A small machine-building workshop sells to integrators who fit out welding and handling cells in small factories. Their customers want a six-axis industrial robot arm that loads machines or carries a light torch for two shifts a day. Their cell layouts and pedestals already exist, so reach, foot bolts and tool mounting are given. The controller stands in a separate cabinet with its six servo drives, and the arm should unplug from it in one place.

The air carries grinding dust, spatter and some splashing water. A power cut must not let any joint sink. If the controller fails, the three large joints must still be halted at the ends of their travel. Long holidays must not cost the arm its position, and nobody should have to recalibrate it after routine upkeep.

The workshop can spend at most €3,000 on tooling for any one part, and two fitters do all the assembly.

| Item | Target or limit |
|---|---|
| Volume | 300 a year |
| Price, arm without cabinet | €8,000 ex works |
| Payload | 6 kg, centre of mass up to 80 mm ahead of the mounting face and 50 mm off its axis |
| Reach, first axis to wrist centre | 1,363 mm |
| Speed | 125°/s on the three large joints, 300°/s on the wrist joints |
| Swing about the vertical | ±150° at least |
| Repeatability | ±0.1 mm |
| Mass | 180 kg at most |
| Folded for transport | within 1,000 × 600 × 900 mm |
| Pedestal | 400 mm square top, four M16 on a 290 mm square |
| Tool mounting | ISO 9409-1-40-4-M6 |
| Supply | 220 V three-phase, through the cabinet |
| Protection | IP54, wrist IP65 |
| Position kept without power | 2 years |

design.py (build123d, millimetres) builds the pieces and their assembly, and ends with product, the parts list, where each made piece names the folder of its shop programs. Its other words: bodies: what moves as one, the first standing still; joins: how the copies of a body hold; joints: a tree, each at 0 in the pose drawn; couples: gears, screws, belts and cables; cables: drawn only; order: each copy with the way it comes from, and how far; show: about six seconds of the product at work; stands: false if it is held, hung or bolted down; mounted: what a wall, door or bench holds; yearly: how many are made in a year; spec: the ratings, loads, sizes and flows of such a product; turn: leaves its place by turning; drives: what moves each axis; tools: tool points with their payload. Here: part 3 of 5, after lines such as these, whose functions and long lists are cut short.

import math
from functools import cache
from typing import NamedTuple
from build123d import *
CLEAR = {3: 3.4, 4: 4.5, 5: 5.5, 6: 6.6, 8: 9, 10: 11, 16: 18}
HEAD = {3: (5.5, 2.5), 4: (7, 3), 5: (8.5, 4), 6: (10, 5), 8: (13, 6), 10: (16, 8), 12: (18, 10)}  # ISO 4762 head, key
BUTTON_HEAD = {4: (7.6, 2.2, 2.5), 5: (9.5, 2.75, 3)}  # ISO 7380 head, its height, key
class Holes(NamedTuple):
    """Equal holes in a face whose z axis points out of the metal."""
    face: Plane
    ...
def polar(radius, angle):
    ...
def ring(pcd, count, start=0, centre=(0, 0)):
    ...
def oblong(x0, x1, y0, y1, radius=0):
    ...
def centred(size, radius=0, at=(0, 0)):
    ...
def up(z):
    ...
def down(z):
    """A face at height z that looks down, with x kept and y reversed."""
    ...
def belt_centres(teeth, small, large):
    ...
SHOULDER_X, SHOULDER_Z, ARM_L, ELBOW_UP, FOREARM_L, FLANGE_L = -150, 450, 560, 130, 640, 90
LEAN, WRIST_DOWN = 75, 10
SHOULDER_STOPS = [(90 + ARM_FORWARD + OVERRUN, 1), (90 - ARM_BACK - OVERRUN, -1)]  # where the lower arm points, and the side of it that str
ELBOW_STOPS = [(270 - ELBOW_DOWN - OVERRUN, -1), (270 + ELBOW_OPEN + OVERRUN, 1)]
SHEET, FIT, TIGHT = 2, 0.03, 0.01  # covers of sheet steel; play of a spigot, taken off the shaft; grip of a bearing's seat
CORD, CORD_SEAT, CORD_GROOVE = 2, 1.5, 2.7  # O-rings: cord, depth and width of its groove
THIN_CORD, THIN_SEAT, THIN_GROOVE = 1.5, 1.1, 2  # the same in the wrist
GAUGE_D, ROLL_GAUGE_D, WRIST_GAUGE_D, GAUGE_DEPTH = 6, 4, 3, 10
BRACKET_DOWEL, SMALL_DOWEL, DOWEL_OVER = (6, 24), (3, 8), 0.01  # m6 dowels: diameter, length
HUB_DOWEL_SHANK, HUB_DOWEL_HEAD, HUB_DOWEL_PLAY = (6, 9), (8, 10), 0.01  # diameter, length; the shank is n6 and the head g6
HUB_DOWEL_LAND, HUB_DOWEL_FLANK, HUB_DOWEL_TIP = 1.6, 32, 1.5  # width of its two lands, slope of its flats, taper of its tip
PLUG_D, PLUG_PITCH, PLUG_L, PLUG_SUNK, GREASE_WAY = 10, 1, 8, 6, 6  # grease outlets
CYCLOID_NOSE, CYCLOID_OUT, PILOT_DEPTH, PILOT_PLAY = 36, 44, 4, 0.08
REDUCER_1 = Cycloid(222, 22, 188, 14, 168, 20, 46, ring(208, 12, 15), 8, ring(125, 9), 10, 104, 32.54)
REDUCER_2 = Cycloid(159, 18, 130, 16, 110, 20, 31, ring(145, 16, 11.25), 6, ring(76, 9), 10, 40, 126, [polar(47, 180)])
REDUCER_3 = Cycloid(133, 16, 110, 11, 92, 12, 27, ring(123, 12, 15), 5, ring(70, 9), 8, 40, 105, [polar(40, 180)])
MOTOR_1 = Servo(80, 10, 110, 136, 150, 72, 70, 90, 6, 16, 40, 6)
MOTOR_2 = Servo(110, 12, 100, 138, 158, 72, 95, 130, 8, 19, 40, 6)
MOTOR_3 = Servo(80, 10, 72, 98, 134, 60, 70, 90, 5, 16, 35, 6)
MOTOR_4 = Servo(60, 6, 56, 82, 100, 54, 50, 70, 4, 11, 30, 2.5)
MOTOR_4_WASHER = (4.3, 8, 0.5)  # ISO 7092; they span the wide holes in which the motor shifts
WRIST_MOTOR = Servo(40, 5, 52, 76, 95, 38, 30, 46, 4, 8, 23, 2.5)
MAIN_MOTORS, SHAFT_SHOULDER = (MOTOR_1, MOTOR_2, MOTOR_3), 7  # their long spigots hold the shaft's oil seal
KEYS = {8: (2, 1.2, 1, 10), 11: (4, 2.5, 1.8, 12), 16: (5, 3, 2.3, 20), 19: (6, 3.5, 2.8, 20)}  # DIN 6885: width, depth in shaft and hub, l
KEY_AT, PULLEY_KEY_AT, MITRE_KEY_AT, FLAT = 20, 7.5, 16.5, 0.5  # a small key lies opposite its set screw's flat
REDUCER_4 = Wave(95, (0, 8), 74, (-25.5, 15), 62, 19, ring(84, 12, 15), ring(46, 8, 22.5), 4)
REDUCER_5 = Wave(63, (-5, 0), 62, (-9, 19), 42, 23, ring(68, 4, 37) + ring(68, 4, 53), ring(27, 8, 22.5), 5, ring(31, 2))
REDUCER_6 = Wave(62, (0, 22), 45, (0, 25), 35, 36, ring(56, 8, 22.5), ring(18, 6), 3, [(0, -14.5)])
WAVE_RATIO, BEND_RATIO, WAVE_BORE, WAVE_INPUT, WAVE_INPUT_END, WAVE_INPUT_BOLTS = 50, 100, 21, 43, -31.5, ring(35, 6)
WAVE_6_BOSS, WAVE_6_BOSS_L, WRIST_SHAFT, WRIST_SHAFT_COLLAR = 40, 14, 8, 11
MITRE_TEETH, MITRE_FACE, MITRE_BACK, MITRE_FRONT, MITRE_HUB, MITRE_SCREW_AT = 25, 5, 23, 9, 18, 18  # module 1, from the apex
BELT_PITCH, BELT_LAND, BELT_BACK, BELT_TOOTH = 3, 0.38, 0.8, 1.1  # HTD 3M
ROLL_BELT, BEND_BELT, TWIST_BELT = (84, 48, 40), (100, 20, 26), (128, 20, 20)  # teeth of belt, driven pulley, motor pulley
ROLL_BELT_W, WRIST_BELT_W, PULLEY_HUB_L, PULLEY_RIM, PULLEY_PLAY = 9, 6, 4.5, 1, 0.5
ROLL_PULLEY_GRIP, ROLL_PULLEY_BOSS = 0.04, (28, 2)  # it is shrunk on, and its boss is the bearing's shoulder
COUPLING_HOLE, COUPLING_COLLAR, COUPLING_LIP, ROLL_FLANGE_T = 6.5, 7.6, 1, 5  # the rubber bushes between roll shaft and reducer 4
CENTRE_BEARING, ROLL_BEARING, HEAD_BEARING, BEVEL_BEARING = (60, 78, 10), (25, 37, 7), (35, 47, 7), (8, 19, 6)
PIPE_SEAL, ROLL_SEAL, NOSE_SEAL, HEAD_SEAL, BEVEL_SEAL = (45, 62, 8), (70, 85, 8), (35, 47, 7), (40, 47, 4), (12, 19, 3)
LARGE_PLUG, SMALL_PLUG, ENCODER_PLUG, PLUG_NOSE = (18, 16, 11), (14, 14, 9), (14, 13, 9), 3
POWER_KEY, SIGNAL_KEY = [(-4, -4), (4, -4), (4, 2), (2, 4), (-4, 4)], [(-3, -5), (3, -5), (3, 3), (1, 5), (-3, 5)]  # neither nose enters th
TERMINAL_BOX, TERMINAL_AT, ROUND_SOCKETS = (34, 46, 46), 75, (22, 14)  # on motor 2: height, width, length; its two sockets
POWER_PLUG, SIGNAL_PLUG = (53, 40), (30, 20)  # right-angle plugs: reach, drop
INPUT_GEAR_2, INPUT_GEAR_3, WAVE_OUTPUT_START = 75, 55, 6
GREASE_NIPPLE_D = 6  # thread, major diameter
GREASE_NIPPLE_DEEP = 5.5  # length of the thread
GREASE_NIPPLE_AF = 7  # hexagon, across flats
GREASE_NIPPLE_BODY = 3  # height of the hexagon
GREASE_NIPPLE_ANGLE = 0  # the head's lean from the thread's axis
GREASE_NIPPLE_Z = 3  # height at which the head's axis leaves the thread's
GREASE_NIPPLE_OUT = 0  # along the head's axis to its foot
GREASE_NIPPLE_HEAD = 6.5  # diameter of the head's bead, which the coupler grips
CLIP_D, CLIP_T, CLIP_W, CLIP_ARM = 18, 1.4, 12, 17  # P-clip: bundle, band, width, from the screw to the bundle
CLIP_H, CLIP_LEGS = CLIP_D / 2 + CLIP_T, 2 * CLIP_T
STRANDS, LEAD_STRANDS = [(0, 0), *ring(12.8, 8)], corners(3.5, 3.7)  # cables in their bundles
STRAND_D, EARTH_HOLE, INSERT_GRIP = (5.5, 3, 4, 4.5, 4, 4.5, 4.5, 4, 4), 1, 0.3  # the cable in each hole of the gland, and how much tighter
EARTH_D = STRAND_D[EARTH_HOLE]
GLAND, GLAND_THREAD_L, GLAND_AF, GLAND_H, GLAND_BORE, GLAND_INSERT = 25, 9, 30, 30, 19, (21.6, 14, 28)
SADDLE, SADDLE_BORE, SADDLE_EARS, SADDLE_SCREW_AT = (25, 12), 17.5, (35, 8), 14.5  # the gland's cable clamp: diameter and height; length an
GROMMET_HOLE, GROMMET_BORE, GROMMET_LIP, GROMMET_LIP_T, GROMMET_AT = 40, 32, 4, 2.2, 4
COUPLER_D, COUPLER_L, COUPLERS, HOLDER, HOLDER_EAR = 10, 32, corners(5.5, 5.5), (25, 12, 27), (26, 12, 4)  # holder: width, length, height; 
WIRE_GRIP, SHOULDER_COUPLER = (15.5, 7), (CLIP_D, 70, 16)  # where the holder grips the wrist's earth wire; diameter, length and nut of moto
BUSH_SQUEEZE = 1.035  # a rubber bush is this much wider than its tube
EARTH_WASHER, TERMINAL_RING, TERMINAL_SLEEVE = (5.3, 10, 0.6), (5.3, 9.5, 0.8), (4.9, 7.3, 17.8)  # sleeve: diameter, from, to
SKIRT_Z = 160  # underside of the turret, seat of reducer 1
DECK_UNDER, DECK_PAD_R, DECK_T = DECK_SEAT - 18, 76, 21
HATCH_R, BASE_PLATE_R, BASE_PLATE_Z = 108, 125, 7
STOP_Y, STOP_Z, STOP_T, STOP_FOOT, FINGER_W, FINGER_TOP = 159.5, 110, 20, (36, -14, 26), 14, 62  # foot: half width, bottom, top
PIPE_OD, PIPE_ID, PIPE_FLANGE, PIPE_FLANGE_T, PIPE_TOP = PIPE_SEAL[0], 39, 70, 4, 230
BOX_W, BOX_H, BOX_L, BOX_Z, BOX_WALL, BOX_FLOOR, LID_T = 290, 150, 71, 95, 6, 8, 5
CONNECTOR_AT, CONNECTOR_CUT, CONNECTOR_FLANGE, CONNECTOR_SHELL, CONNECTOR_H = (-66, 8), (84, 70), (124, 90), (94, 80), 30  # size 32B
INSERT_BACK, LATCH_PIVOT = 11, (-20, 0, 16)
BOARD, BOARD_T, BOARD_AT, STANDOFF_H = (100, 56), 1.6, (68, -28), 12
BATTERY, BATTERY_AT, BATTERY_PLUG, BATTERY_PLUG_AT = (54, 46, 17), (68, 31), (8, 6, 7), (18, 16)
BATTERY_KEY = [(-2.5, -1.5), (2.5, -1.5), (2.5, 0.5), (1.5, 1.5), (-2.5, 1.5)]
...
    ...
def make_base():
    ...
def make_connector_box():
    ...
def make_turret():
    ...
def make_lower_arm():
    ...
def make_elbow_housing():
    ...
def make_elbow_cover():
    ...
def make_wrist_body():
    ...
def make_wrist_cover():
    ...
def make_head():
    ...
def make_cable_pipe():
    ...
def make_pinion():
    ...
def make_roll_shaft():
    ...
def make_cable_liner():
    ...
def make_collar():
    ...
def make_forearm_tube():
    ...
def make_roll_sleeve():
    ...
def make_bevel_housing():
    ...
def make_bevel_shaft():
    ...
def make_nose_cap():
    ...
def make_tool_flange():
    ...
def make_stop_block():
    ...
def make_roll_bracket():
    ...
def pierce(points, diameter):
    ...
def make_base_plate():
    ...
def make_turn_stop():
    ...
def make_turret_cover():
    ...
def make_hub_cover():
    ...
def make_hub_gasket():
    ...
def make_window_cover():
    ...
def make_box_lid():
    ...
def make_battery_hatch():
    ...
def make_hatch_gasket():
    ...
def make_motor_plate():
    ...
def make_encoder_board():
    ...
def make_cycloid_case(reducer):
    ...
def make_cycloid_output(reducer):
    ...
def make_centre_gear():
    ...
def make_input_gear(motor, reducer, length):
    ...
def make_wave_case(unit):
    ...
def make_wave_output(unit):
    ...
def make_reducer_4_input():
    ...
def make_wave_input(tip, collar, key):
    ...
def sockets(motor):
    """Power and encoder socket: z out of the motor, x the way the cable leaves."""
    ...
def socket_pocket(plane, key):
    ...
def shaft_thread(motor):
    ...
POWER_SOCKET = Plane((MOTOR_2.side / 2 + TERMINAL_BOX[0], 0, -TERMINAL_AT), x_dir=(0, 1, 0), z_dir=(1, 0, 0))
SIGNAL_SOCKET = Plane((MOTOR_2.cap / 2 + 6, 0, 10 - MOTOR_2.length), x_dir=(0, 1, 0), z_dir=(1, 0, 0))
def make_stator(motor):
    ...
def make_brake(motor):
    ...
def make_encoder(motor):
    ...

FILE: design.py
def make_rotor(motor):
    shoulder = SHAFT_SHOULDER if motor in MAIN_MOTORS else motor.spigot_h
    with BuildPart() as rotor:
        lathe(Turned(-motor.brake - 8, [(motor.shaft, 3 - motor.stator), (motor.side / 2, -motor.flange_t - 5), (motor.shaft + 4, shoulder), (motor.shaft, motor.shaft_l)]))
        if motor in MAIN_MOTORS:
            keyseat(motor.shaft, Pos(0, 0, KEY_AT))
            drill(shaft_thread(motor))
        else:
            flat(motor.shaft, shoulder + 1, motor.shaft_l)
            keyseat(motor.shaft, small_key_at(motor.shaft_l - PULLEY_KEY_AT if motor is MOTOR_4 else -PULLEY_KEY_Z))
    return rotor.part


def make_key(shaft):
    width, depth, _, length = KEYS[shaft]
    with BuildPart() as key:
        with BuildSketch(Plane.YZ.offset(shaft / 2 - depth)):
            SlotOverall(length, width, rotation=90)
        extrude(amount=width)
    return key.part


def make_plug(size, key):
    with BuildPart() as plug:
        prism(centred(size[:2], 2), Plane.XY, size[2])
        chamfer(plug.edges().group_by(Axis.Z)[-1], 1)
        prism(key, Plane.XY, -PLUG_NOSE)
    return plug.part


def make_round_plug(socket, reach, drop):
    """A right-angle plug with a knurled coupling nut; the cable leaves along +x."""
    body, nut = socket / 2 - 1, socket / 2 + 3
    with BuildPart() as plug:
        turn([(0, 2), (nut, 2), (nut, 0.7 * socket), (body, 0.7 * socket), (body, 0.8 * socket), (nut - 1, 0.8 * socket), (nut - 1, reach - body - 1), (body, reach - body - 1), (0, reach - body - 1)])
        with PolarLocations(nut, 16):
            Box(1.4, 1.6, 1.3 * socket, mode=CUT)
        with BuildSketch(up(reach - body - 1)):
            Circle(body)
        revolve(axis=Axis((body + 1, 0, reach - body - 1), (0, 1, 0)), revolution_arc=90)
        outlet = Plane((0, 0, reach), x_dir=(0, 1, 0), z_dir=(1, 0, 0))
        turn([(0, body + 1), (body, body + 1), (body, drop - 9), (body + 1, drop - 9), (body + 1, drop - 3), (body - 2, drop), (0, drop)], outlet)
        rod(socket, 0, 12 if socket > 20 else 8, mode=CUT)
    return plug.part


# ---------------------------------------------------------------- bought: belts, pulleys, mitre gears

def pitch_radius(teeth):
    return teeth * BELT_PITCH / (2 * math.pi)


def belt_point(belt, s, height):
    """The point s along a belt and height outside its pitch line; the driven pulley is at the origin, the motor on +x."""
    r1, r2, centres = pitch_radius(belt[1]), pitch_radius(belt[2]), belt_centres(belt[0], belt[2], belt[1])
    slope = math.asin((r1 - r2) / centres)
    run, wrap = centres * math.cos(slope), r2 * (math.pi - 2 * slope)
    if s < run:
        return (r1 + height) * math.sin(slope) + s * math.cos(slope), (r1 + height) * math.cos(slope) - s * math.sin(slope)
    if s < run + wrap:
        x, y = polar(r2 + height, 90 - math.degrees(slope + (s - run) / r2))
        return centres + x, y
    s -= run + wrap
    if s < run:
        return centres + (r2 + height) * math.sin(slope) - s * math.cos(slope), -(r2 + height) * math.cos(slope) - s * math.sin(slope)
    return polar(r1 + height, math.degrees(slope - (s - run) / r1) - 90)


def pulley_phases(belt):
    """How far the driven and the motor pulley are turned, so that their grooves take the belt's teeth."""
    centres = belt_centres(belt[0], belt[2], belt[1])
    x1, y1 = belt_point(belt, (belt[0] - 0.5) * BELT_PITCH, 0)
    x2, y2 = belt_point(belt, (int(centres / BELT_PITCH) + 2.5) * BELT_PITCH, 0)
    return math.degrees(math.atan2(y1, x1)) % (360 / belt[1]), math.degrees(math.atan2(y2, x2 - centres)) % (360 / belt[2])


def make_belt(belt, width):
    tooth = [(-0.75, 0), (-0.4, BELT_TOOTH), (0.4, BELT_TOOTH), (0.75, 0)]
    with BuildPart() as loop:
        with BuildSketch(up(PULLEY_HUB_L + PULLEY_RIM + PULLEY_PLAY / 2)):
            with BuildLine():
                centres = belt_centres(belt[0], belt[2], belt[1])
                r1, r2 = (pitch_radius(n) + BELT_BACK for n in belt[1:])
                slope = 90 - math.degrees(math.asin((r1 - r2) / centres))
                (x1, y1), (x2, y2) = polar(r1, slope), polar(r2, slope)
                Line((x1, y1), (centres + x2, y2))
                ThreePointArc((centres + x2, y2), (centres + r2, 0), (centres + x2, -y2))
                Line((centres + x2, -y2), (x1, -y1))
                ThreePointArc((x1, -y1), (-r1, 0), (x1, y1))
            make_face()
            add(outline([belt_point(belt, (k + 0.5) * BELT_PITCH + u, -BELT_LAND - h) for k in range(belt[0]) for u, h in tooth]), mode=CUT)
        extrude(amount=width)
    return loop.part


def set_screw_thread(shaft, hub, height):
    return Holes(Plane((hub / 2, 0, height), x_dir=(0, 1, 0), z_dir=(1, 0, 0)), [(0, 0)], 3, (hub - shaft) / 2, "tapped through")


def pulley_thread(shaft):
    return set_screw_thread(shaft, shaft + 7, PULLEY_HUB_L / 2)


def make_pulley(teeth, shaft, width, flanged):
    """One pulley of each pair has no flanges, so that the belt slides on from the side."""
    tip, end = pitch_radius(teeth) - BELT_LAND, PULLEY_HUB_L + 2 * PULLEY_RIM + width + PULLEY_PLAY
    with BuildPart() as pulley:
        with BuildSketch(up(PULLEY_HUB_L)):
            Circle(tip)
            with PolarLocations(tip - 0.35, teeth):
                Circle(0.95, mode=CUT)
        extrude(amount=end - PULLEY_HUB_L)
        for z in (PULLEY_HUB_L, end - PULLEY_RIM) * flanged:
            rod(2 * tip + 4, z, z + PULLEY_RIM)
        rod(shaft + 7, 0, PULLEY_HUB_L)
        if shaft in KEYS:
            Hole(shaft / 2)
            keyway(shaft, 0, end, -1)
            drill(pulley_thread(shaft))
        else:
            rod(ROLL_PULLEY_BOSS[0], end, end + ROLL_PULLEY_BOSS[1])
            Hole((shaft - ROLL_PULLEY_GRIP) / 2)
    return pulley.part


MITRE_THREAD = set_screw_thread(WRIST_SHAFT, MITRE_HUB, MITRE_SCREW_AT)


def make_mitre_gear():
    """The apex is the origin, the hub toward +z, a tooth on +x."""
    cone, virtual = MITRE_TEETH / math.sqrt(2), MITRE_TEETH * math.sqrt(2)
    flank = [(math.tan(math.pi / 4 + math.atan(h / cone)), math.sqrt(2) * tooth_angle(virtual, 1, cone + h)) for h in (-1.25, 0, 1)]
    teeth = [(slope, 360 * k / MITRE_TEETH + side * half) for k in range(MITRE_TEETH) for side in (-1, 1) for slope, half in flank[::-side]]
    on = lambda along, h: ((along + h) / math.sqrt(2), (along - h) / math.sqrt(2))
    with BuildPart() as gear:
        loft([up(z) * outline([polar(z * slope, angle) for slope, angle in teeth]) for z in (7, 16)], ruled=True)
        turn([(0, MITRE_FRONT + 0.6), on(cone - MITRE_FACE, -0.9), on(cone - MITRE_FACE, 1.2), on(cone, 1.5), on(cone, -2.5), (0, on(cone, -2.5)[1])], mode=Mode.INTERSECT)
        rod(MITRE_HUB, 13, MITRE_BACK)
        Hole(WRIST_SHAFT / 2)
        keyway(WRIST_SHAFT, 0, MITRE_BACK, -1)
        drill(MITRE_THREAD)
    return gear.part


# ---------------------------------------------------------------- bought: bearings, seals, fasteners, electrics

def make_inner_ring(size):
    with BuildPart() as ring_part:
        lathe(Turned(0, [(size[0] + 0.32 * (size[1] - size[0]), size[2])], [(size[0], size[2])]))
    return ring_part.part


def make_outer_ring(size):
    """With its balls and shields, which stand back from the faces."""
    lip, shoulder, width = size[0] / 2 + 0.16 * (size[1] - size[0]) + 0.1, size[1] / 2 - 0.14 * (size[1] - size[0]), size[2]
    with BuildPart() as ring_part:
        turn([(lip, 0.5), (shoulder, 0.5), (shoulder, 0), *contour(0, [size[1:]]), (shoulder, width), (shoulder, width - 0.5), (lip, width - 0.5)])
    return ring_part.part


def make_lip_seal(size):
    """The open side faces the grease, at +z."""
    r, room, w = size[0] / 2, (size[1] - size[0]) / 2, size[2]
    section = [(0.93, 0), (1, 0.1), (1, 0.9), (0.93, 1), (0.74, 1), (0.72, 0.28), (0.34, 0.28), (0.4, 0.9), (0.24, 0.95), (0, 0.72), (0.2, 0.28), (0.22, 0)]
    with BuildPart() as seal:
        turn([(r + a * room, b * w) for a, b in section])
    return seal.part


def make_o_ring(inner, cord=CORD):
    with BuildPart() as o_ring:
        Torus((inner + cord) / 2, cord / 2)
    return o_ring.part


def hex_socket(key, top, depth):
    with BuildSketch() as socket:
        RegularPolygon(key / 2, 6, major_radius=False)
    prism(socket.face(), up(top), -depth, mode=CUT)


@cache
def make_screw(size, length):
    """ISO 4762."""
    (head, key), r, h = HEAD[size], size / 2, size
    with BuildPart() as screw:
        turn([(0, -length), (r - 0.4, -length), (r, 0.4 - length), (r, 0), (head / 2, 0), (head / 2, 0.9 * h), (head / 2 - 0.1 * h, h), (0, h)])
        hex_socket(key, h, 0.55 * h)
    return screw.part


@cache
def make_button_screw(length, size=4):
    """ISO 7380."""
    (head, h, key), r = BUTTON_HEAD[size], size / 2
    with BuildPart() as screw:
        turn([(0, -length), (r - 0.4, -length), (r, 0.4 - length), (r, 0), (head / 2, 0), (head / 2, 0.4), (head / 2 - 0.6, h - 0.7, 2), (r - 0.3, h), (0, h)])
        hex_socket(key, h, 0.52 * key)
    return screw.part


@cache
def make_set_screw(size, length):
    with BuildPart() as screw:
        turn([(0, -length), (size / 2 - 0.4, -length), (size / 2, 0.4 - length), (size / 2, 0), (0, 0)])
        hex_socket(size / 2, 0, 0.4 * length)
    return screw.part


def make_washer(inner, outer, thickness):
    with BuildPart() as washer:
        turn(oblong(inner / 2, outer / 2, 0, thickness))
    return washer.part


def make_dowel(diameter, length):
    with BuildPart() as dowel:
        lathe(Turned(-length / 2, [(diameter + DOWEL_OVER, length / 2)]))
    return dowel.part


def make_hub_dowel():
    """Its head stands on z = 0, with the lands toward +y and -y."""
    (shank_d, shank_l), (head_d, head_l) = HUB_DOWEL_SHANK, HUB_DOWEL_HEAD
    slope = math.tan(math.radians(HUB_DOWEL_FLANK))
    waist = (HUB_DOWEL_LAND + head_d * slope) / 2
    with BuildPart() as dowel:
        lathe(Turned(-shank_l, [(shank_d + DOWEL_OVER, 0), (head_d - HUB_DOWEL_PLAY, head_l, 0, HUB_DOWEL_TIP)]))
        prism([(waist, 0), (0, waist / slope), (-waist, 0), (0, -waist / slope)], Plane.XY, head_l, mode=Mode.INTERSECT)
        lathe(Turned(-shank_l, [(shank_d + DOWEL_OVER, 0)]))
    return dowel.part


def make_buffer(size):
    """It stands on its bonded face."""
    with BuildPart() as buffer:
        prism(centred(size[:2], 2), Plane.XY, size[2])
    return buffer.part


def make_coupling_bush():
    """Rubber on a steel sleeve, which the screw clamps; drawn as one"""
    bore_r, r, collar, end = CLEAR[3] / 2 - 0.1, COUPLING_HOLE / 2 + 0.1, COUPLING_COLLAR / 2, ROLL_FLANGE_T + 2 * COUPLING_LIP
    with BuildPart() as bush:
        turn([(bore_r, 0), (collar, 0), (collar, COUPLING_LIP), (r, COUPLING_LIP), (r, end - COUPLING_LIP), (collar, end - COUPLING_LIP), (collar, end), (bore_r, end)])
    return bush.part


def make_liner_guide():
    with BuildPart() as guide:
        lathe(Turned(-GUIDE_FLANGE[1] - 0.5, [(GUIDE_FLANGE[0], 0), (GUIDE_D + 0.04, GUIDE_T)]))
        Hole((LINER_D + GUIDE_PLAY) / 2)
    return guide.part


def make_coupler(diameter, length, nut):
    """An in-line plug and its socket, mated and drawn as one"""
    end = length / 2
    with BuildPart() as coupler:
        lathe(Turned(-end, [(diameter - 3, 3 - end), (diameter, end - nut - 4), (diameter - 1.5, end - nut - 3), (diameter, end - 3), (diameter - 3, end)]))
    return coupler.part


def make_coupler_holder():
    (width, length, height), (wire_x, wire_z) = HOLDER, WIRE_GRIP
    end = Plane.XZ.offset(length / 2)
    with BuildPart() as holder:
        prism(centred((width, length), 1), Plane.XY, height)
        prism(oblong(0, HOLDER_EAR[0] + 6, -length / 2, HOLDER_EAR[1] + 6, 2), Plane.XY, HOLDER_EAR[2])
        prism(oblong(0, wire_x + EARTH_D, -length / 2, length / 2, 1), Plane.XY, wire_z + EARTH_D)  # a slit rib, into which the earth wire snaps
        prism(centred((EARTH_D - 1, length), 0, (wire_x, 0)), up(wire_z), EARTH_D, mode=CUT)
        drill(Holes(end, [(u, v + COUPLER_Z - ELBOW_FAR - FAR_WALL) for u, v in COUPLERS], COUPLER_D - 0.04, length, "drilled"),
              Holes(end, [WIRE_GRIP], EARTH_D - INSERT_GRIP, length, "drilled"))
        with Locations(HOLDER_EAR[:2]):
            Hole(CLEAR[5] / 2)
    return holder.part


def make_grease_nipple():
    lean = math.radians(GREASE_NIPPLE_ANGLE)
    along = (math.sin(lean), 0, math.cos(lean))
    with BuildPart() as nipple:
        Cylinder(GREASE_NIPPLE_D / 2, GREASE_NIPPLE_DEEP, align=(Align.CENTER, Align.CENTER, Align.MAX))
        chamfer(nipple.edges().group_by(Axis.Z)[0], 0.6)
        with BuildSketch():
            RegularPolygon(GREASE_NIPPLE_AF / 2, 6, major_radius=False, rotation=30)  # a flat faces +x
        extrude(amount=GREASE_NIPPLE_BODY)
        with BuildSketch(Plane(origin=(0, 0, GREASE_NIPPLE_Z), x_dir=(along[2], 0, -along[0]), z_dir=(0, -1, 0))):  # half the head
            f = GREASE_NIPPLE_OUT
            Polygon((0, 0), (3, 0), (3, f), (2.45, f + 1.4), (2.45, f + 2.8), (GREASE_NIPPLE_HEAD / 2, f + 3.8), (GREASE_NIPPLE_HEAD / 2, f + 4.9), (1.6, f + 7.5), (0, f + 7.5), align=None)
        revolve(axis=Axis((0, 0, GREASE_NIPPLE_Z), along))
        with Locations(Plane(origin=(0, 0, GREASE_NIPPLE_Z), x_dir=(along[2], 0, -along[0]), z_dir=along).offset(GREASE_NIPPLE_OUT + 7.5)):
            Cylinder(1, 1, mode=Mode.SUBTRACT)
            with Locations((0, 0, -0.9)):
                Sphere(0.9)  # the ball that closes it
        with Locations((0, 0, -GREASE_NIPPLE_DEEP)):
            Cylinder(1.25, GREASE_NIPPLE_DEEP + GREASE_NIPPLE_Z, align=(Align.CENTER, Align.CENTER, Align.MIN), mode=Mode.SUBTRACT)
    return nipple.part


def make_grommet():
    """The panel lies between z = 0 and its thickness."""
    r, lip, t = GROMMET_HOLE / 2, GROMMET_HOLE / 2 + GROMMET_LIP, GROMMET_LIP_T
    with BuildPart() as grommet:
        turn([(GROMMET_BORE / 2, -t), (lip, -t), (lip, 0), (r, 0), (r, SHEET), (lip, SHEET), (lip, SHEET + t), (GROMMET_BORE / 2, SHEET + t)])
    return grommet.part


def make_bush(hole, bore_d, lip):
    """It guards the end of a tube, which starts at z = 0."""
    r = BUSH_SQUEEZE * hole / 2
    with BuildPart() as bush:
        turn([(bore_d / 2, -2), (hole / 2 + lip, -2), (hole / 2 + lip, 0), (r, 0), (r, 7), (r - 1, 8), (bore_d / 2, 8)])
    return bush.part


def make_gland():
    """Body, sealing ring and nut, with the saddle that two screws draw down on the bundle; all drawn up and as one, without their seams"""
    r, (insert, low, high) = GLAND / 2, GLAND_INSERT
    with BuildPart() as gland:
        turn([(0, -GLAND_THREAD_L), (r, -GLAND_THREAD_L), (r, 0), (r + 2, 0), (r + 2, 1), (r, 1), (r, low), (r + 2, low), (r + 2, GLAND_H, 4), (0, GLAND_H)])
        for start, height in ((1, 6), (low - 2, 10)):
            with BuildSketch(up(start)):
                RegularPolygon(GLAND_AF / 2, 6, major_radius=False)
            extrude(amount=height)
        rod(SADDLE[0], GLAND_H, GLAND_H + SADDLE[1])
        prism(centred(SADDLE_EARS, 1), up(GLAND_H + 2), SADDLE[1] - 2)
        for side in (1, -1):
            rod(HEAD[3][0], 0, SADDLE_EARS[1] / 2 + 3, Plane((side * SADDLE_SCREW_AT, 0, GLAND_H + SADDLE[1] / 2 + 1), z_dir=(0, 1, 0)))
        Hole(SADDLE_BORE / 2)
        rod(GLAND_BORE, -GLAND_THREAD_L, GLAND_H, mode=CUT)
        rod(insert, low, high, mode=CUT)
    return gland.part


def make_gland_insert():
    with BuildPart() as insert:
        with BuildSketch(up(GLAND_INSERT[1])):
            Circle(GLAND_INSERT[0] / 2)
            for at, diameter in zip(STRANDS, STRAND_D):
                pierce([at], diameter - INSERT_GRIP)
        extrude(amount=GLAND_INSERT[2] - GLAND_INSERT[1])
    return insert.part


def make_hole_plug():
    """Its barb springs out behind the wall."""
    r, wall = DRIVER_HOLES.size / 2, DRIVER_HOLES.depth
    with BuildPart() as plug:
        turn([(r - 2, -wall - 2.5), (r - 0.6, -wall - 2.5), (r + 0.6, -wall - 0.5), (r + 0.6, -wall), (r, -wall), (r, 0), (r + 1.5, 0), (r + 1.5, 1), (0, 1.4), (0, -1), (r - 2, -1)])
    return plug.part

def make_gauge_plug(hole):
    """Its head stands on z = 0."""
    r = BUSH_SQUEEZE * hole / 2
    with BuildPart() as plug:
        turn([(0, -6), (r - 0.6, -6), (r, -5), (r, 0), (r + 1.5, 0), (r + 1.5, 1), (0, 1.4)])
    return plug.part


def make_cable_clip():
    with BuildPart() as clip:
        with BuildSketch(Plane.YZ):
            add(outline(oblong(-CLIP_W / 2, CLIP_ARM, 0, CLIP_LEGS)))
            with Locations((CLIP_ARM, CLIP_H)):
                Circle(CLIP_H)
                Circle(CLIP_D / 2, mode=CUT)
        extrude(amount=CLIP_W / 2, both=True)
        Hole(CLEAR[5] / 2)
    return clip.part


def make_ring_terminal():
    """The wire leaves along +x."""
    (hole, eye, thickness), (sleeve, start, end) = TERMINAL_RING, TERMINAL_SLEEVE
    with BuildPart() as terminal:
        rod(eye, 0, thickness)
        prism(oblong(0, start + 1, -1.2, 1.2), Plane.XY, thickness)
        rod(sleeve, start, end, Plane((0, 0, sleeve / 2 - 0.45), z_dir=(1, 0, 0)))
        Hole(hole / 2)
    return terminal.part


def make_battery():
    with BuildPart() as battery:
        prism(centred(BATTERY[:2], 3), Plane.XY, BATTERY[2])
        prism(centred((2 * BATTERY_EARS[1][0] + 9, 10), 3), Plane.XY, 3)
        with Locations(*BATTERY_EARS):
            Hole(CLEAR[3] / 2)
        socket_pocket(Plane((*BATTERY_PLUG_AT, BATTERY[2])), BATTERY_KEY)
    return battery.part


def make_connector_housing():
    with BuildPart() as housing:
        prism(centred(CONNECTOR_FLANGE, 5), Plane.XY, 5)
        prism(centred(CONNECTOR_SHELL, 6), up(5), CONNECTOR_H - 5)
        prism(centred(CONNECTOR_CUT, 3), Plane.XY, CONNECTOR_H, mode=CUT)
        with Locations(*[(x - CONNECTOR_AT[0], y - CONNECTOR_AT[1]) for x, y in CONNECTOR_SCREWS.points]):
            Hole(CLEAR[5] / 2)
        for side in (1, -1):  # pivots of the latch
            rod(8, CONNECTOR_SHELL[1] / 2 - 1, CONNECTOR_SHELL[1] / 2 + 5, Plane(LATCH_PIVOT, z_dir=(0, side, 0)))
    return housing.part


def make_connector_insert():
    with BuildPart() as insert:
        prism(centred(CONNECTOR_CUT, 3), up(-INSERT_BACK), INSERT_BACK + 20)
        with Locations(up(20)), GridLocations(9, 8, 8, 8):
            Hole(1.5, 10)
    return insert.part


def make_connector_cap():
    with BuildPart() as cap:
        prism(centred(CONNECTOR_SHELL, 6), up(CONNECTOR_H), 7)
        chamfer(cap.edges().group_by(Axis.Z)[-1], 2)
        prism(centred((16, 30), 3, (-22, 0)), up(CONNECTOR_H + 7), 20, 12)
    return cap.part


def make_connector_latch():
    half, (x, _, z), roller = CONNECTOR_SHELL[1] / 2 + 1, LATCH_PIVOT, (-40, CONNECTOR_H + 11)
    with BuildPart() as latch:
        for offset in (half, -half - 2):
            with BuildSketch(Plane.XZ.offset(offset)):
                with Locations((x, z), roller):
                    Circle(7)
                make_hull()
                pierce([(x, z)], 8)
            extrude(amount=2)
        rod(8, -half - 1, half + 1, Plane((roller[0], 0, roller[1]), z_dir=(0, 1, 0)))
    return latch.part


# ---------------------------------------------------------------- where everything stands

FLIP = Rot(180, 0, 0)
SHOULDER = Pos(SHOULDER_X, 0, SHOULDER_Z) * Location(Plane.XZ)
ARM = SHOULDER * Pos(0, 0, -ARM_Y) * Rot(0, 0, 90 - LEAN)
ELBOW = SHOULDER * Pos(*polar(ARM_L, 90 - LEAN))
FOREARM = ELBOW * ROLL.location
WRIST = ELBOW * Pos(-FOREARM_L, ELBOW_UP)
BENT = WRIST * Rot(0, 0, WRIST_DOWN)
NOSE = BENT * HEAD_NOSE.location
CAP, TOOL = NOSE * Pos(0, 0, CAP_Z), NOSE * Pos(0, 0, REDUCER_6.output_z)
BOX = BOX_SEAT.location
LID = BOX * Pos(0, 0, BOX_L)
CONNECTOR = LID * Pos(*CONNECTOR_AT, LID_T)
PCB = LID * Pos(*BOARD_AT, LID_T - STANDOFF_H) * FLIP
HATCH = LID * Pos(*BATTERY_AT, LID_T + GASKET_FITTED)
CELLS = HATCH * FLIP
CELL_SOCKET = CELLS * Pos(*BATTERY_PLUG_AT, BATTERY[2])
BRACKET_PLACE = FOREARM * Pos(0, 0, BRACKET_Z)
HUB_COVERS = [ARM * Pos(x, 0, -ARM_T - GASKET_FITTED) * Rot(0, 0, angle) * FLIP for x, angle in ((0, 0), (ARM_L, 180))]
NEAR_CHEEK, FAR_CHEEK = (WRIST * side.location * FLIP for side in WRIST_SIDES)  # z points into the wrist

R1, R2, R3 = down(SKIRT_Z).location, AXIS_2_FAR.location, ELBOW * AXIS_3_FAR.location
R4, R5, R6 = FOREARM * Pos(0, 0, ROLL_SEAT), NEAR_CHEEK * Rot(0, 0, -WRIST_DOWN), NOSE
M1, M2, M3 = MOTOR_1_SEAT.location * FLIP, AXIS_2_NEAR.location * FLIP, ELBOW * Rot(0, 180, 0)
M4 = BRACKET_PLACE * Pos(*ROLL_MOTOR_AT) * Rot(0, 0, 180)
M5, M6 = (WRIST * side.location * Pos(x, 0) * Rot(0, 0, 180) for side, x in zip(WRIST_SIDES, (MOTOR_5_X, MOTOR_6_X)))
PLUGGED = ((M1, MOTOR_1), (M3, MOTOR_3), (M4, MOTOR_4), (M5, WRIST_MOTOR), (M6, WRIST_MOTOR))

BELT_4 = FOREARM * Pos(0, 0, ROLL_PULLEY_Z) * Rot(0, 0, ROLL_MOTOR_ANGLE) * FLIP
BELT_5, BELT_6 = (WRIST * side.location * Pos(0, 0, PULLEY_Z - WRIST_HALF_W) for side in WRIST_SIDES)
BELTS = ((BELT_4, ROLL_BELT), (BELT_5, BEND_BELT), (BELT_6, TWIST_BELT))
DRIVEN_4, DRIVEN_5, DRIVEN_6 = (place * Rot(0, 0, pulley_phases(belt)[0]) for place, belt in BELTS)
DRIVER_4, DRIVER_5, DRIVER_6 = (place * Pos(belt_centres(belt[0], belt[2], belt[1]), 0) * Rot(0, 0, pulley_phases(belt)[1]) for place, belt in BELTS)
ROTOR_1 = M1 * Rot(0, 0, 90)
ROTOR_4 = DRIVER_4 * Pos(0, 0, MOTOR_4.shaft_l) * FLIP
ROTOR_5, ROTOR_6 = (place * Pos(0, 0, WRIST_HALF_W - PULLEY_Z) for place in (DRIVER_5, DRIVER_6))
SHAFT_4 = DRIVEN_4 * FLIP * Pos(0, 0, ROLL_SHAFT_Z - ROLL_PULLEY_Z)
SHAFT_5, BEVEL = (place * Pos(0, 0, WRIST_HALF_W - PULLEY_Z) * FLIP for place in (DRIVEN_5, DRIVEN_6))
MITRE_A = BEVEL * Pos(0, 0, WRIST_HALF_W) * FLIP
MESH = (MITRE_A.inverse() * NOSE).position  # where the mitre gears meet, seen from the first
SHAFT_6 = NOSE * Rot(0, 0, 180 - 180 / MITRE_TEETH + math.degrees(math.atan2(MESH.Y, MESH.X)))
MITRE_B = SHAFT_6 * Pos(0, 0, -HEAD_NOSE_L)
PINION_PLACE = ROTOR_1 * Pos(0, 0, MOTOR_1_Z - PINION_Z) * FLIP
ENTRY = ELBOW * GLAND_THREAD.at()[0]
EARTHS = [seat * Rot(0, 0, angle) for seat, angle in (  # base, two in the lower arm, two in the elbow, wrist
    (BOX * BOX_EARTH.at()[0], 180), *zip((ARM * p for p in ARM_EARTH.at()), (180, 0)), *((ELBOW * p, 180) for p in ELBOW_EARTH.at()), (WRIST * WRIST_EARTH.at()[0], 0))]
BLOCKS = [ARM * place * Pos(0, 0, -BLOCK_SUNK) for place in BLOCK_PLACES]
SHOULDER_BUFFERS = [SHOULDER * Rot(0, 0, angle) * Pos(BLOCK_AT[0][0], side * DOG_SEAT, -BLOCK_TOP_Y - SHOULDER_BUFFER[1] / 2) * Rot(90 * side, 0, 0)
                    for angle, side in SHOULDER_STOPS]  # z out of the seat
ELBOW_BUFFERS = [ELBOW * Rot(0, 0, angle) * Pos(ARM_L - BLOCK_AT[1][0], side * LUG_SEAT) * Rot(side * (90 + LUG_DRAFT), 0, 0) * Pos(0, side * (ELBOW_BUFFER[1] / 2 - LUG_Y))
                 for angle, side in ELBOW_STOPS]
COUPLER_PLACES = [ELBOW * Pos(HARNESS_ENTRY[0] + u, HOLDER_Y, COUPLER_Z + v) * Rot(-90, 0, 0) for u, v in COUPLERS]  # z toward the gland
WRIST_HUBS = [*[(place, PULLEY_KEY_AT, PULLEY_HUB_L / 2) for place in (DRIVER_5, DRIVEN_5, DRIVER_6, DRIVEN_6)],  # with the heights of key and set screw
              *[(place, MITRE_KEY_AT, MITRE_SCREW_AT) for place in (MITRE_A, MITRE_B)]]
INLETS = [INLET_1.at()[0], *[ARM * p for p in HUB_INLETS.at()], BENT * HEAD_INLET.at()[0]]
OUTLETS = [OUTLET_1.at()[0], OUTLET_2.at()[0], ELBOW * OUTLET_3.at()[0], BENT * HEAD_OUTLET.at()[0]]
DUCT_CLIP, COUPLER_CLIP = DUCT_CLIP_SCREW.at(CLIP_LEGS)[0], COUPLER_CLIP_SCREW.at()[0] * Rot(0, 0, -90)
COUPLER_2 = COUPLER_CLIP * Pos(0, CLIP_ARM, CLIP_H) * Rot(0, 90, 0)  # z toward motor 2
CLIPS = [*[ARM * place for place in CLIP_SCREWS.at()], *[place * Rot(0, 0, angle) for place, angle in zip(SILL_SCREWS.at(), (0, 90))], DUCT_CLIP * Rot(0, 180, 0), DUCT_CLIP, COUPLER_CLIP]


def on(frame, holes, lift=0):
    return [frame * place for place in holes.at(lift)]


def round_on(frame, points, height):
    return [frame * Pos(*p, height) for p in points]


def motor_screws(frame, motor, count=4):
    return round_on(frame * FLIP, ring(motor.pcd, count, 45), motor.flange_t)


def set_screw_at(frame, shaft, height):
    return frame * Pos(shaft / 2 - FLAT + 4, 0, height) * Rot(0, 90, 0)


if __name__ == "__main__":
    wrist_cover, motor_plate, hub_cover, stop_block = make_wrist_cover(), make_motor_plate(), make_hub_cover(), make_stop_block()
    small_plug, large_plug, encoder_plug = make_plug(SMALL_PLUG, POWER_KEY), make_plug(LARGE_PLUG, POWER_KEY), make_plug(ENCODER_PLUG, SIGNAL_KEY)
    plain_pulley, mitre_gear, key_8, key_16 = make_pulley(TWIST_BELT[1], WRIST_SHAFT, WRIST_BELT_W, False), make_mitre_gear(), make_key(8), make_key(16)
    hub_dowel, bracket_dowel, small_dowel = make_hub_dowel(), make_dowel(*BRACKET_DOWEL), make_dowel(*SMALL_DOWEL)
    shoulder_buffer, elbow_buffer = make_buffer(SHOULDER_BUFFER), make_buffer(ELBOW_BUFFER)
    o_ring_70, o_ring_40, nipple, hole_plug, clip = make_o_ring(70), make_o_ring(40), make_grease_nipple(), make_hole_plug(), make_cable_clip()
    pipe_bush, coupling_bush = make_bush(PIPE_ID, PIPE_ID - 3, 3), make_coupling_bush()
    power_coupler, signal_coupler = make_coupler(COUPLER_D, COUPLER_L, 4), make_coupler(COUPLER_D, COUPLER_L, 2.5)
    grommet, standoff, earth_washer, terminal = make_grommet(), make_washer(3, 4.2, STANDOFF_H), make_washer(*EARTH_WASHER), make_ring_terminal()
    wrist_stator, wrist_brake, wrist_encoder, wrist_rotor = (make(WRIST_MOTOR) for make in (make_stator, make_brake, make_encoder, make_rotor))
    motor_washer = make_washer(*MOTOR_4_WASHER)
    hub_gasket, window_cover, tie_screw = make_hub_gasket(), make_window_cover(), make_set_screw(6, 6)
    gauge_plug, way_plug = make_gauge_plug(GAUGE_D), make_gauge_plug(GAUGE_WAYS.size)
    bevel_inner, bevel_outer, grub = make_inner_ring(BEVEL_BEARING), make_outer_ring(BEVEL_BEARING), make_set_screw(3, 4)
    ring_seat, face_ring = Pos(0, 0, -CORD_SEAT / 2), Pos(0, 0, CYCLOID_OUT - CORD_SEAT / 2)
    bevel_seats = [FAR_CHEEK * Pos(0, 0, z) for z in (BEVEL_START, BEVEL_COLLAR_Z - BEVEL_BEARING[2])]
    on_shaft, on_washer, on_ring, liner_bore = Pos(0, 0, KEY_AT), Pos(0, 0, EARTH_WASHER[2]), Pos(0, 0, TERMINAL_RING[2]), LINER_D - 2 * LINER_WALL

    assembly = Compound(children=[
        Location() * make_base(),  # Base-1
        down(BASE_PLATE_Z).location * make_base_plate(),  # Base plate-1
        *[p * make_button_screw(8) for p in BASE_PLATE_SCREWS.at(SHEET)],  # Base plate screw
        Pos(0, 0, DECK_UNDER) * make_cable_pipe(),  # Cable pipe-1
        down(DECK_UNDER).location * ring_seat * make_o_ring(PIPE_OD),  # Pipe O-ring-1
        *[p * make_screw(4, 10) for p in PIPE_SCREWS.at(PIPE_FLANGE_T)],  # Pipe screw
        *[face.location * pipe_bush for face in (down(PIPE_TOP), up(DECK_UNDER + PIPE.start))],  # Pipe bush
        STOP_SEAT.location * make_turn_stop(),  # Turn stop-1
        *[p * make_screw(10, 35) for p in STOP_SCREWS.at(STOP_T)],  # Stop screw
        DUCT_CLIP * Pos(0, 0, CLIP_LEGS) * make_screw(5, 16),  # Duct clip screw-1
        BOX * make_connector_box(),  # Connector box-1
        *[p * make_screw(6, 16) for p in BOX_SCREWS.at(BOX_FLOOR - 2)],  # Box screw
        *[p * earth_washer for p in EARTHS],  # Earth washer
        *[p * on_washer * terminal for p in EARTHS],  # Earth terminal
        EARTHS[0] * on_washer * on_ring * make_screw(5, 16),  # Base earth screw-1
        LID * make_box_lid(),  # Box lid-1
        *[p * make_button_screw(12) for p in on(BOX, LID_SCREWS, LID_T)],  # Lid screw
        CONNECTOR * make_connector_housing(),  # Connector housing-1
        CONNECTOR * make_connector_insert(),  # Connector insert-1
        CONNECTOR * make_connector_cap(),  # Connector cap-1
        CONNECTOR * make_connector_latch(),  # Connector latch-1
        *[p * make_screw(5, 10) for p in on(LID, CONNECTOR_SCREWS, 5)],  # Connector screw
        *[p * FLIP * standoff for p in on(LID, BOARD_POSTS)],  # Standoff
        PCB * make_encoder_board(),  # Encoder board-1
        *[p * make_screw(3, 8) for p in round_on(PCB, BOARD_HOLES, BOARD_T)],  # Board screw
        HATCH * Pos(0, 0, -(GASKET_T + GASKET_FITTED) / 2) * make_hatch_gasket(),  # Hatch gasket-1
        HATCH * make_battery_hatch(),  # Battery hatch-1
        *[p * make_button_screw(12) for p in round_on(HATCH, HATCH_HOLES, LID_T)],  # Hatch screw
        CELLS * make_battery(),  # Battery-1
        CELL_SOCKET * make_plug(BATTERY_PLUG, BATTERY_KEY),  # Battery plug-1
        *[p * make_screw(3, 8) for p in round_on(CELLS, BATTERY_EARS, 3)],  # Battery screw

        Location() * make_turret(),  # Turret-1
        R1 * make_cycloid_case(REDUCER_1),  # Reducer 1 case-1
        R1 * make_cycloid_output(REDUCER_1),  # Reducer 1 output-1
        R1 * make_centre_gear(),  # Reducer 1 centre gear-1
        R1 * ring_seat * make_o_ring(REDUCER_1.body),  # Case 1 O-ring-1
        R1 * face_ring * make_o_ring(REDUCER_1.o_ring),  # Deck O-ring-1
        *[p * make_screw(8, 35) for p in REDUCER_1_SCREWS.at(REDUCER_1.flange_t)],  # Case 1 screw
        *[p * make_screw(10, 35) for p in DECK_BOLTS.at()],  # Deck screw
        Pos(0, 0, CENTRE_BEARING_Z) * make_inner_ring(CENTRE_BEARING),  # Centre bearing inner ring-1
        Pos(0, 0, CENTRE_BEARING_Z) * make_outer_ring(CENTRE_BEARING),  # Centre bearing outer ring-1
        down(PIPE_SEAL_Z + PIPE_SEAL[2]).location * make_lip_seal(PIPE_SEAL),  # Pipe seal-1
        M1 * make_stator(MOTOR_1),  # Motor 1 stator-1
        M1 * make_brake(MOTOR_1),  # Motor 1 brake-1
        M1 * make_encoder(MOTOR_1),  # Motor 1 encoder-1
        ROTOR_1 * make_rotor(MOTOR_1),  # Motor 1 rotor-1
        *[p * make_screw(6, 20) for p in MOTOR_1_SCREWS.at(MOTOR_1.flange_t)],  # Motor 1 screw
        PINION_PLACE * make_pinion(),  # Pinion-1
        PINION_PLACE * FLIP * make_washer(*PINION_WASHER),  # Pinion washer-1
        PINION_PLACE * FLIP * Pos(0, 0, PINION_WASHER[2]) * make_button_screw(30, 5),  # Pinion screw-1
        COUPLER_2 * make_coupler(*SHOULDER_COUPLER),  # Shoulder coupler-1
        *[p * shoulder_buffer for p in SHOULDER_BUFFERS],  # Stop buffer
        Pos(0, 0, CHAMBER_TOP) * make_turret_cover(),  # Turret cover-1
        *[p * make_screw(4, 10) for p in CHAMBER_SCREWS.at(SHEET)],  # Turret cover screw

        R2 * make_cycloid_case(REDUCER_2),  # Reducer 2 case-1
        R2 * Rot(0, 0, LEAN - 90) * make_cycloid_output(REDUCER_2),  # Reducer 2 output-1
        M2 * make_input_gear(MOTOR_2, REDUCER_2, INPUT_GEAR_2),  # Reducer 2 input gear-1
        M2 * Pos(0, 0, INPUT_GEAR_2) * make_screw(6, 50),  # Input gear 2 screw-1
        R2 * ring_seat * make_o_ring(REDUCER_2.body),  # Case 2 O-ring-1
        *[p * make_screw(6, 35) for p in REDUCER_2_SCREWS.at(REDUCER_2.flange_t)],  # Case 2 screw
        M2 * make_stator(MOTOR_2),  # Motor 2 stator-1
        M2 * make_brake(MOTOR_2),  # Motor 2 brake-1
        M2 * make_encoder(MOTOR_2),  # Motor 2 encoder-1
        M2 * make_rotor(MOTOR_2),  # Motor 2 rotor-1
        M2 * on_shaft * make_key(MOTOR_2.shaft),  # Large key-1
        M2 * POWER_SOCKET.location * make_round_plug(ROUND_SOCKETS[0], *POWER_PLUG),  # Elbow plug-1
        M2 * SIGNAL_SOCKET.location * make_round_plug(ROUND_SOCKETS[1], *SIGNAL_PLUG),  # Round plug-1
        AXIS_2_NEAR.location * ring_seat * make_o_ring(MOTOR_2.spigot),  # Motor 2 O-ring-1
        *[p * make_screw(8, 25) for p in MOTOR_2_SCREWS.at(MOTOR_2.flange_t)],  # Motor 2 screw

        ARM * make_lower_arm(),  # Lower arm-1
        *[p * FLIP * make_screw(10, 35) for p in on(ARM, SHOULDER_BOLTS, -SHOULDER_BOLTS.depth)],  # Shoulder hub screw
        *[p * FLIP * make_screw(8, 30) for p in on(ARM, ELBOW_BOLTS, -ELBOW_BOLTS.depth)],  # Hub screw
        *[p * hub_dowel for p in on(ARM, HUB_DOWELS)],  # Hub dowel
        *[p * face_ring * o_ring_40 for p in (R2, R3)],  # Hub O-ring
        *[p * stop_block for p in BLOCKS],  # Stop block
        *[p * make_screw(8, 25) for p in on(ARM, BLOCK_SCREWS, BLOCK_T - BLOCK_BOLT.sink[1])],  # Block screw
        *[p * clip for p in CLIPS],  # Cable clip
        *[p * Pos(0, 0, CLIP_LEGS) * make_screw(5, 8) for p in (*CLIPS[:4], COUPLER_CLIP)],  # Clip screw
        *[p * on_washer * on_ring * make_screw(5, 8) for p in EARTHS[1:3]],  # Arm earth screw
        *[p * on_washer * on_ring * make_screw(5, 8) for p in EARTHS[3:]],  # Earth screw
        *[p * Pos(0, 0, -(GASKET_T + GASKET_FITTED) / 2) * hub_gasket for p in HUB_COVERS],  # Hub gasket
        *[p * hub_cover for p in HUB_COVERS],  # Hub cover
        *[p * Pos(GROMMET_AT, 0) * grommet for p in HUB_COVERS],  # Hub grommet
        *[p * make_button_screw(10) for p in on(ARM, HUB_COVER_SCREWS, SHEET + GASKET_FITTED)],  # Hub cover screw
        *[ARM * Pos(x, 0, ARM_FACE) * window_cover for x in WINDOW_X],  # Window cover
        *[p * make_button_screw(8) for p in on(ARM, WINDOW_SCREWS, SHEET)],  # Window cover screw
        *[p * tie_screw for p in on(ARM, TIE_HOLES)],  # Tie hole screw
        *[p * gauge_plug for p in (*TURN_GAUGE.at(), *on(ARM, ARM_GAUGES))],  # Gauge plug
        *[p * way_plug for p in on(ARM, GAUGE_WAYS)],  # Way plug

        ELBOW * make_elbow_housing(),  # Elbow housing-1
        *[p * elbow_buffer for p in ELBOW_BUFFERS],  # Elbow buffer
        R3 * make_cycloid_case(REDUCER_3),  # Reducer 3 case-1
        R3 * Rot(0, 0, LEAN - 90) * make_cycloid_output(REDUCER_3),  # Reducer 3 output-1
        M3 * make_input_gear(MOTOR_3, REDUCER_3, INPUT_GEAR_3),  # Reducer 3 input gear-1
        M3 * Pos(0, 0, INPUT_GEAR_3) * make_screw(5, 30),  # Input gear 3 screw-1
        R3 * ring_seat * make_o_ring(REDUCER_3.body),  # Case 3 O-ring-1
        *[p * make_screw(5, 30) for p in on(ELBOW, REDUCER_3_SCREWS, REDUCER_3.flange_t)],  # Case 3 screw
        M3 * make_stator(MOTOR_3),  # Motor 3 stator-1
        M3 * make_brake(MOTOR_3),  # Motor 3 brake-1
        M3 * make_encoder(MOTOR_3),  # Motor 3 encoder-1
        M3 * make_rotor(MOTOR_3),  # Motor 3 rotor-1
        *[p * make_screw(5, 20) for p in on(ELBOW, MOTOR_3_SCREWS, MOTOR_3.flange_t)],  # Motor 3 screw
        *[p * on_shaft * key_16 for p in (ROTOR_1, M3)],  # Key
        *[p * ring_seat * o_ring_70 for p in (MOTOR_1_SEAT.location, ELBOW)],  # Motor O-ring
        *[p * nipple for p in INLETS],  # Grease nipple
        *[p * Pos(0, 0, PLUG_L - PLUG_SUNK) * make_set_screw(PLUG_D, PLUG_L) for p in OUTLETS],  # Grease plug
        ENTRY * make_gland(),  # Harness gland-1
        ENTRY * make_gland_insert(),  # Gland insert-1
        ELBOW * HOLDER_SCREW.at()[0] * Pos(-HOLDER_EAR[0], -HOLDER_EAR[1]) * make_coupler_holder(),  # Coupler holder-1
        ELBOW * HOLDER_SCREW.at(HOLDER_EAR[2])[0] * make_screw(5, 10),  # Holder screw-1
        *[p * power_coupler for p in COUPLER_PLACES[::2]],  # Power coupler
        *[p * signal_coupler for p in COUPLER_PLACES[1::2]],  # Signal coupler
        ELBOW * make_elbow_cover(),  # Elbow cover-1
        *[p * make_screw(4, 12) for p in on(ELBOW, SEAM_SCREWS, SEAM_GRIP)],  # Seam screw
        *[p * make_screw(4, 16) for p in on(ELBOW, EAR_SCREWS, EAR_T - 1)],  # Ear screw

        BRACKET_PLACE * make_roll_bracket(),  # Roll bracket-1
        *[p * make_screw(5, 25) for p in on(ELBOW, BRACKET_BOLTS, -1)],  # Bracket screw

        *[p * bracket_dowel for p in on(ELBOW, BRACKET_PINS, -BRACKET_DOWEL[1] / 2)],  # Bracket dowel
        BRACKET_PLACE * make_liner_guide(),  # Liner guide-1
        FOREARM * Pos(0, 0, ROLL_BEARING_Z) * make_inner_ring(ROLL_BEARING),  # Roll bearing inner ring-1
        FOREARM * Pos(0, 0, ROLL_BEARING_Z) * make_outer_ring(ROLL_BEARING),  # Roll bearing outer ring-1
        M4 * make_stator(MOTOR_4),  # Motor 4 stator-1
        M4 * make_brake(MOTOR_4),  # Motor 4 brake-1
        M4 * make_encoder(MOTOR_4),  # Motor 4 encoder-1
        ROTOR_4 * make_rotor(MOTOR_4),  # Motor 4 rotor-1
        *[p * motor_washer for p in motor_screws(M4, MOTOR_4)],  # Motor 4 washer
        *[p * Pos(0, 0, MOTOR_4_WASHER[2]) * make_screw(4, 16) for p in motor_screws(M4, MOTOR_4)],  # Motor 4 screw
        DRIVER_4 * make_pulley(ROLL_BELT[2], MOTOR_4.shaft, ROLL_BELT_W, False),  # Motor 4 pulley-1
        DRIVER_4 * small_key_at(PULLEY_KEY_AT) * make_key(MOTOR_4.shaft),  # Motor 4 key-1
        DRIVEN_4 * make_pulley(ROLL_BELT[1], ROLL_BEARING[0], ROLL_BELT_W, True),  # Roll pulley-1
        BELT_4 * make_belt(ROLL_BELT, ROLL_BELT_W),  # Roll belt-1
        SHAFT_4 * make_roll_shaft(),  # Roll shaft-1
        *[p * FLIP * coupling_bush for p in on(SHAFT_4, ROLL_SHAFT_BOLTS, COUPLING_LIP)],  # Coupling bush
        *[p * FLIP * make_screw(3, 12) for p in on(SHAFT_4, ROLL_SHAFT_BOLTS, -ROLL_FLANGE_T - COUPLING_LIP)],  # Roll shaft screw
        R4 * make_wave_case(REDUCER_4),  # Reducer 4 case-1
        R4 * make_wave_output(REDUCER_4),  # Reducer 4 output-1
        SHAFT_4 * Pos(0, 0, -WAVE_INPUT_END) * make_reducer_4_input(),  # Reducer 4 input-1
        *[p * make_screw(3, 16) for p in on(ELBOW, REDUCER_4_SCREWS, REDUCER_4.flange_z[1])],  # Case 4 screw
        FOREARM * make_collar(),  # Collar-1
        FOREARM * Pos(0, 0, ROLL_SEAL_Z + ROLL_SEAL[2]) * FLIP * make_lip_seal(ROLL_SEAL),  # Roll seal-1
        *[p * make_screw(4, 35) for p in on(FOREARM, COLLAR_BOLTS)],  # Collar screw

        FOREARM * make_forearm_tube(),  # Forearm tube-1
        FOREARM * make_roll_sleeve(),  # Roll sleeve-1
        FOREARM * Pos(0, 0, LINER_END) * make_cable_liner(),  # Cable liner-1
        FOREARM * Pos(0, 0, LINER_FRONT) * FLIP * make_bush(liner_bore, LINER_BUSHES[0], 3),  # Liner grip-1
        FOREARM * Pos(0, 0, LINER_END) * make_bush(liner_bore, LINER_BUSHES[1], LINER_WALL),  # Liner bush-1
        *[p * FLIP * make_screw(4, 25) for p in on(FOREARM, TUBE_TAIL_BOLTS, -TUBE_TAIL_T)],  # Tube screw
        *[p * small_dowel for p in on(FOREARM, TUBE_DOWEL) + on(TOOL, FLANGE_DOWEL) + on(BENT, HEAD_DOWELS)],  # Small dowel
        WRIST * make_wrist_body(),  # Wrist body-1
        *[p * FLIP * make_screw(5, 20) for p in on(WRIST, WRIST_BOLTS, -WRIST_BOLTS.depth)],  # Wrist screw
        *[p * hole_plug for p in on(WRIST, DRIVER_HOLES)],  # Hole plug
        *[WRIST * side.location * wrist_cover for side in WRIST_SIDES],  # Wrist cover
        *[p * make_screw(4, 22) for holes in WRIST_COVER_SCREWS for p in on(WRIST, holes, WRIST_COVER_GRIP)],  # Wrist cover screw
        *[p * wrist_stator for p in (M5, M6)],  # Wrist motor stator
        *[p * wrist_brake for p in (M5, M6)],  # Wrist motor brake
        *[p * wrist_encoder for p in (M5, M6)],  # Wrist motor encoder
        *[p * wrist_rotor for p in (ROTOR_5, ROTOR_6)],  # Wrist motor rotor
        *[p * motor_plate for p in (M5, M6)],  # Motor plate
        *[p * make_screw(4, 10) for frame in (M5, M6) for p in on(frame, WRIST_MOTOR_SCREWS, WRIST_MOTOR.flange_t)],  # Wrist motor screw
        *[p * make_screw(4, 12) for holes in PLATE_SCREWS for p in on(WRIST, holes, PLATE_T)],  # Plate screw
        *[p * plain_pulley for p in (DRIVEN_5, DRIVEN_6)],  # Wrist pulley
        DRIVER_5 * make_pulley(BEND_BELT[2], WRIST_SHAFT, WRIST_BELT_W, True),  # Bend pulley-1
        DRIVER_6 * make_pulley(TWIST_BELT[2], WRIST_SHAFT, WRIST_BELT_W, True),  # Twist pulley-1
        BELT_5 * make_belt(BEND_BELT, WRIST_BELT_W),  # Bend belt-1
        BELT_6 * make_belt(TWIST_BELT, WRIST_BELT_W),  # Twist belt-1
        NEAR_CHEEK * make_wave_case(REDUCER_5),  # Reducer 5 case-1
        R5 * make_wave_output(REDUCER_5),  # Reducer 5 output-1
        SHAFT_5 * make_wave_input(-WRIST_MOTOR.shaft_l, REDUCER_5.body_z[0], PULLEY_KEY_Z),  # Reducer 5 input-1
        *[p * make_screw(3, 12) for holes in CHEEK_SCREWS for p in on(WRIST, holes, BEVEL_FLANGE[1])],  # Cheek screw
        FAR_CHEEK * make_bevel_housing(),  # Bevel housing-1
        BEVEL * make_bevel_shaft(),  # Bevel shaft-1
        *[p * bevel_inner for p in bevel_seats],  # Bevel bearing inner ring
        *[p * bevel_outer for p in bevel_seats],  # Bevel bearing outer ring
        *[p * mitre_gear for p in (MITRE_A, MITRE_B)],  # Mitre gear
        FAR_CHEEK * Pos(0, 0, BEVEL_COLLAR_Z + 0.3) * make_lip_seal(BEVEL_SEAL),  # Bevel seal-1
        *[p * small_key_at(height) * key_8 for p, height, _ in WRIST_HUBS],  # Wrist key
        *[set_screw_at(p, WRIST_SHAFT, height) * grub for p, _, height in WRIST_HUBS],  # Set screw
        set_screw_at(DRIVER_4, MOTOR_4.shaft, PULLEY_HUB_L / 2) * grub,  # Set screw-7
        *[frame * sockets(motor)[0].location * large_plug for frame, motor in PLUGGED[:2]],  # Large plug
        *[frame * sockets(motor)[0].location * small_plug for frame, motor in PLUGGED[2:]],  # Small plug
        *[frame * sockets(motor)[1].location * encoder_plug for frame, motor in PLUGGED],  # Encoder plug

        BENT * make_head(),  # Head-1
        BENT * Pos(0, 0, HEAD_SEAT - THIN_SEAT / 2) * make_o_ring(HEAD_RING, THIN_CORD),  # Head O-ring-1
        *[p * FLIP * make_screw(5, 12) for p in on(BENT, HEAD_BOLTS, -HEAD_WALL)],  # Head screw
        FAR_CHEEK * Pos(0, 0, JOURNAL_Z) * make_inner_ring(HEAD_BEARING),  # Head bearing inner ring-1
        FAR_CHEEK * Pos(0, 0, JOURNAL_Z) * make_outer_ring(HEAD_BEARING),  # Head bearing outer ring-1
        FAR_CHEEK * Pos(0, 0, HEAD_SEAL_Z) * make_lip_seal(HEAD_SEAL),  # Head seal-1
        R6 * make_wave_case(REDUCER_6),  # Reducer 6 case-1
        R6 * ring_seat * o_ring_40,  # Case 6 O-ring-1
        R6 * make_wave_output(REDUCER_6),  # Reducer 6 output-1
        SHAFT_6 * make_wave_input(MITRE_FRONT - HEAD_NOSE_L, MITRE_BACK - HEAD_NOSE_L, MITRE_KEY_AT - HEAD_NOSE_L),  # Reducer 6 input-1
        CAP * make_nose_cap(),  # Nose cap-1
        CAP * Pos(0, 0, THIN_SEAT / 2) * make_o_ring(REDUCER_6.body, THIN_CORD),  # Cap O-ring-1
        CAP * Pos(0, 0, CAP_L) * FLIP * make_lip_seal(NOSE_SEAL),  # Nose seal-1
        *[p * make_screw(3, 35) for p in on(CAP, CAP_BOLTS, -CAP_BOLTS.sink[1])],  # Cap screw
        TOOL * make_tool_flange(),  # Tool flange-1
        *[p * make_screw(3, 8) for p in on(TOOL, TOOL_BOLTS, -TOOL_BOLTS.sink[1])],  # Flange screw
    ])


# ---------------------------------------------------------------- the product: pieces

PAINT, BLACK, STEEL, DARK_STEEL, BRIGHT, RUBBER = "#d9ddd3 paint", "black plastic", "steel", "blackened steel", "aluminium", "black rubber"
IRON, CAST_ALLOY, BAR_ALLOY, SHEET_STEEL, PLATE_STEEL = "cast iron", "aluminium A356", "aluminium 6061-T6", "steel DC01", "mild steel S235"
MADE = {  # copies, material, finish
    "Base": (1, IRON, PAINT), "Turret": (1, IRON, PAINT), "Lower arm": (1, IRON, PAINT), "Connector box": (1, CAST_ALLOY, PAINT),
    "Elbow housing": (1, CAST_ALLOY, PAINT), "Elbow cover": (1, CAST_ALLOY, PAINT), "Wrist body": (1, CAST_ALLOY, PAINT),
    "Wrist cover": (2, CAST_ALLOY, PAINT), "Head": (1, CAST_ALLOY, PAINT), "Base plate": (1, SHEET_STEEL, PAINT),
    "Turret cover": (1, SHEET_STEEL, PAINT), "Hub cover": (2, SHEET_STEEL, PAINT), "Box lid": (1, PLATE_STEEL, PAINT),
    "Motor plate": (2, PLATE_STEEL, "zinc steel"), "Cable pipe": (1, "steel C45", STEEL), "Pinion": (1, "case-hardening steel 16MnCr5", STEEL),
    "Stop block": (4, "steel C45", PAINT), "Roll bracket": (1, BAR_ALLOY, BRIGHT), "Roll shaft": (1, "aluminium 7075-T6", BRIGHT),
    "Collar": (1, BAR_ALLOY, PAINT), "Forearm tube": (1, BAR_ALLOY, PAINT), "Cable liner": (1, "stainless steel 304", STEEL),
    "Bevel housing": (1, "steel C45", STEEL), "Bevel shaft": (1, "steel C45", STEEL), "Nose cap": (1, BAR_ALLOY, PAINT),
    "Tool flange": (1, "steel C45", PAINT), "Encoder board": (1, "FR4", "green plastic"), "Turn stop": (1, "structural steel S355", PAINT),
    "Battery hatch": (1, PLATE_STEEL, PAINT), "Hatch gasket": (1, "rubber EPDM", RUBBER),
    "Hub gasket": (2, "rubber EPDM", RUBBER), "Window cover": (2, SHEET_STEEL, PAINT), "Roll sleeve": (1, "steel C45", STEEL),
}
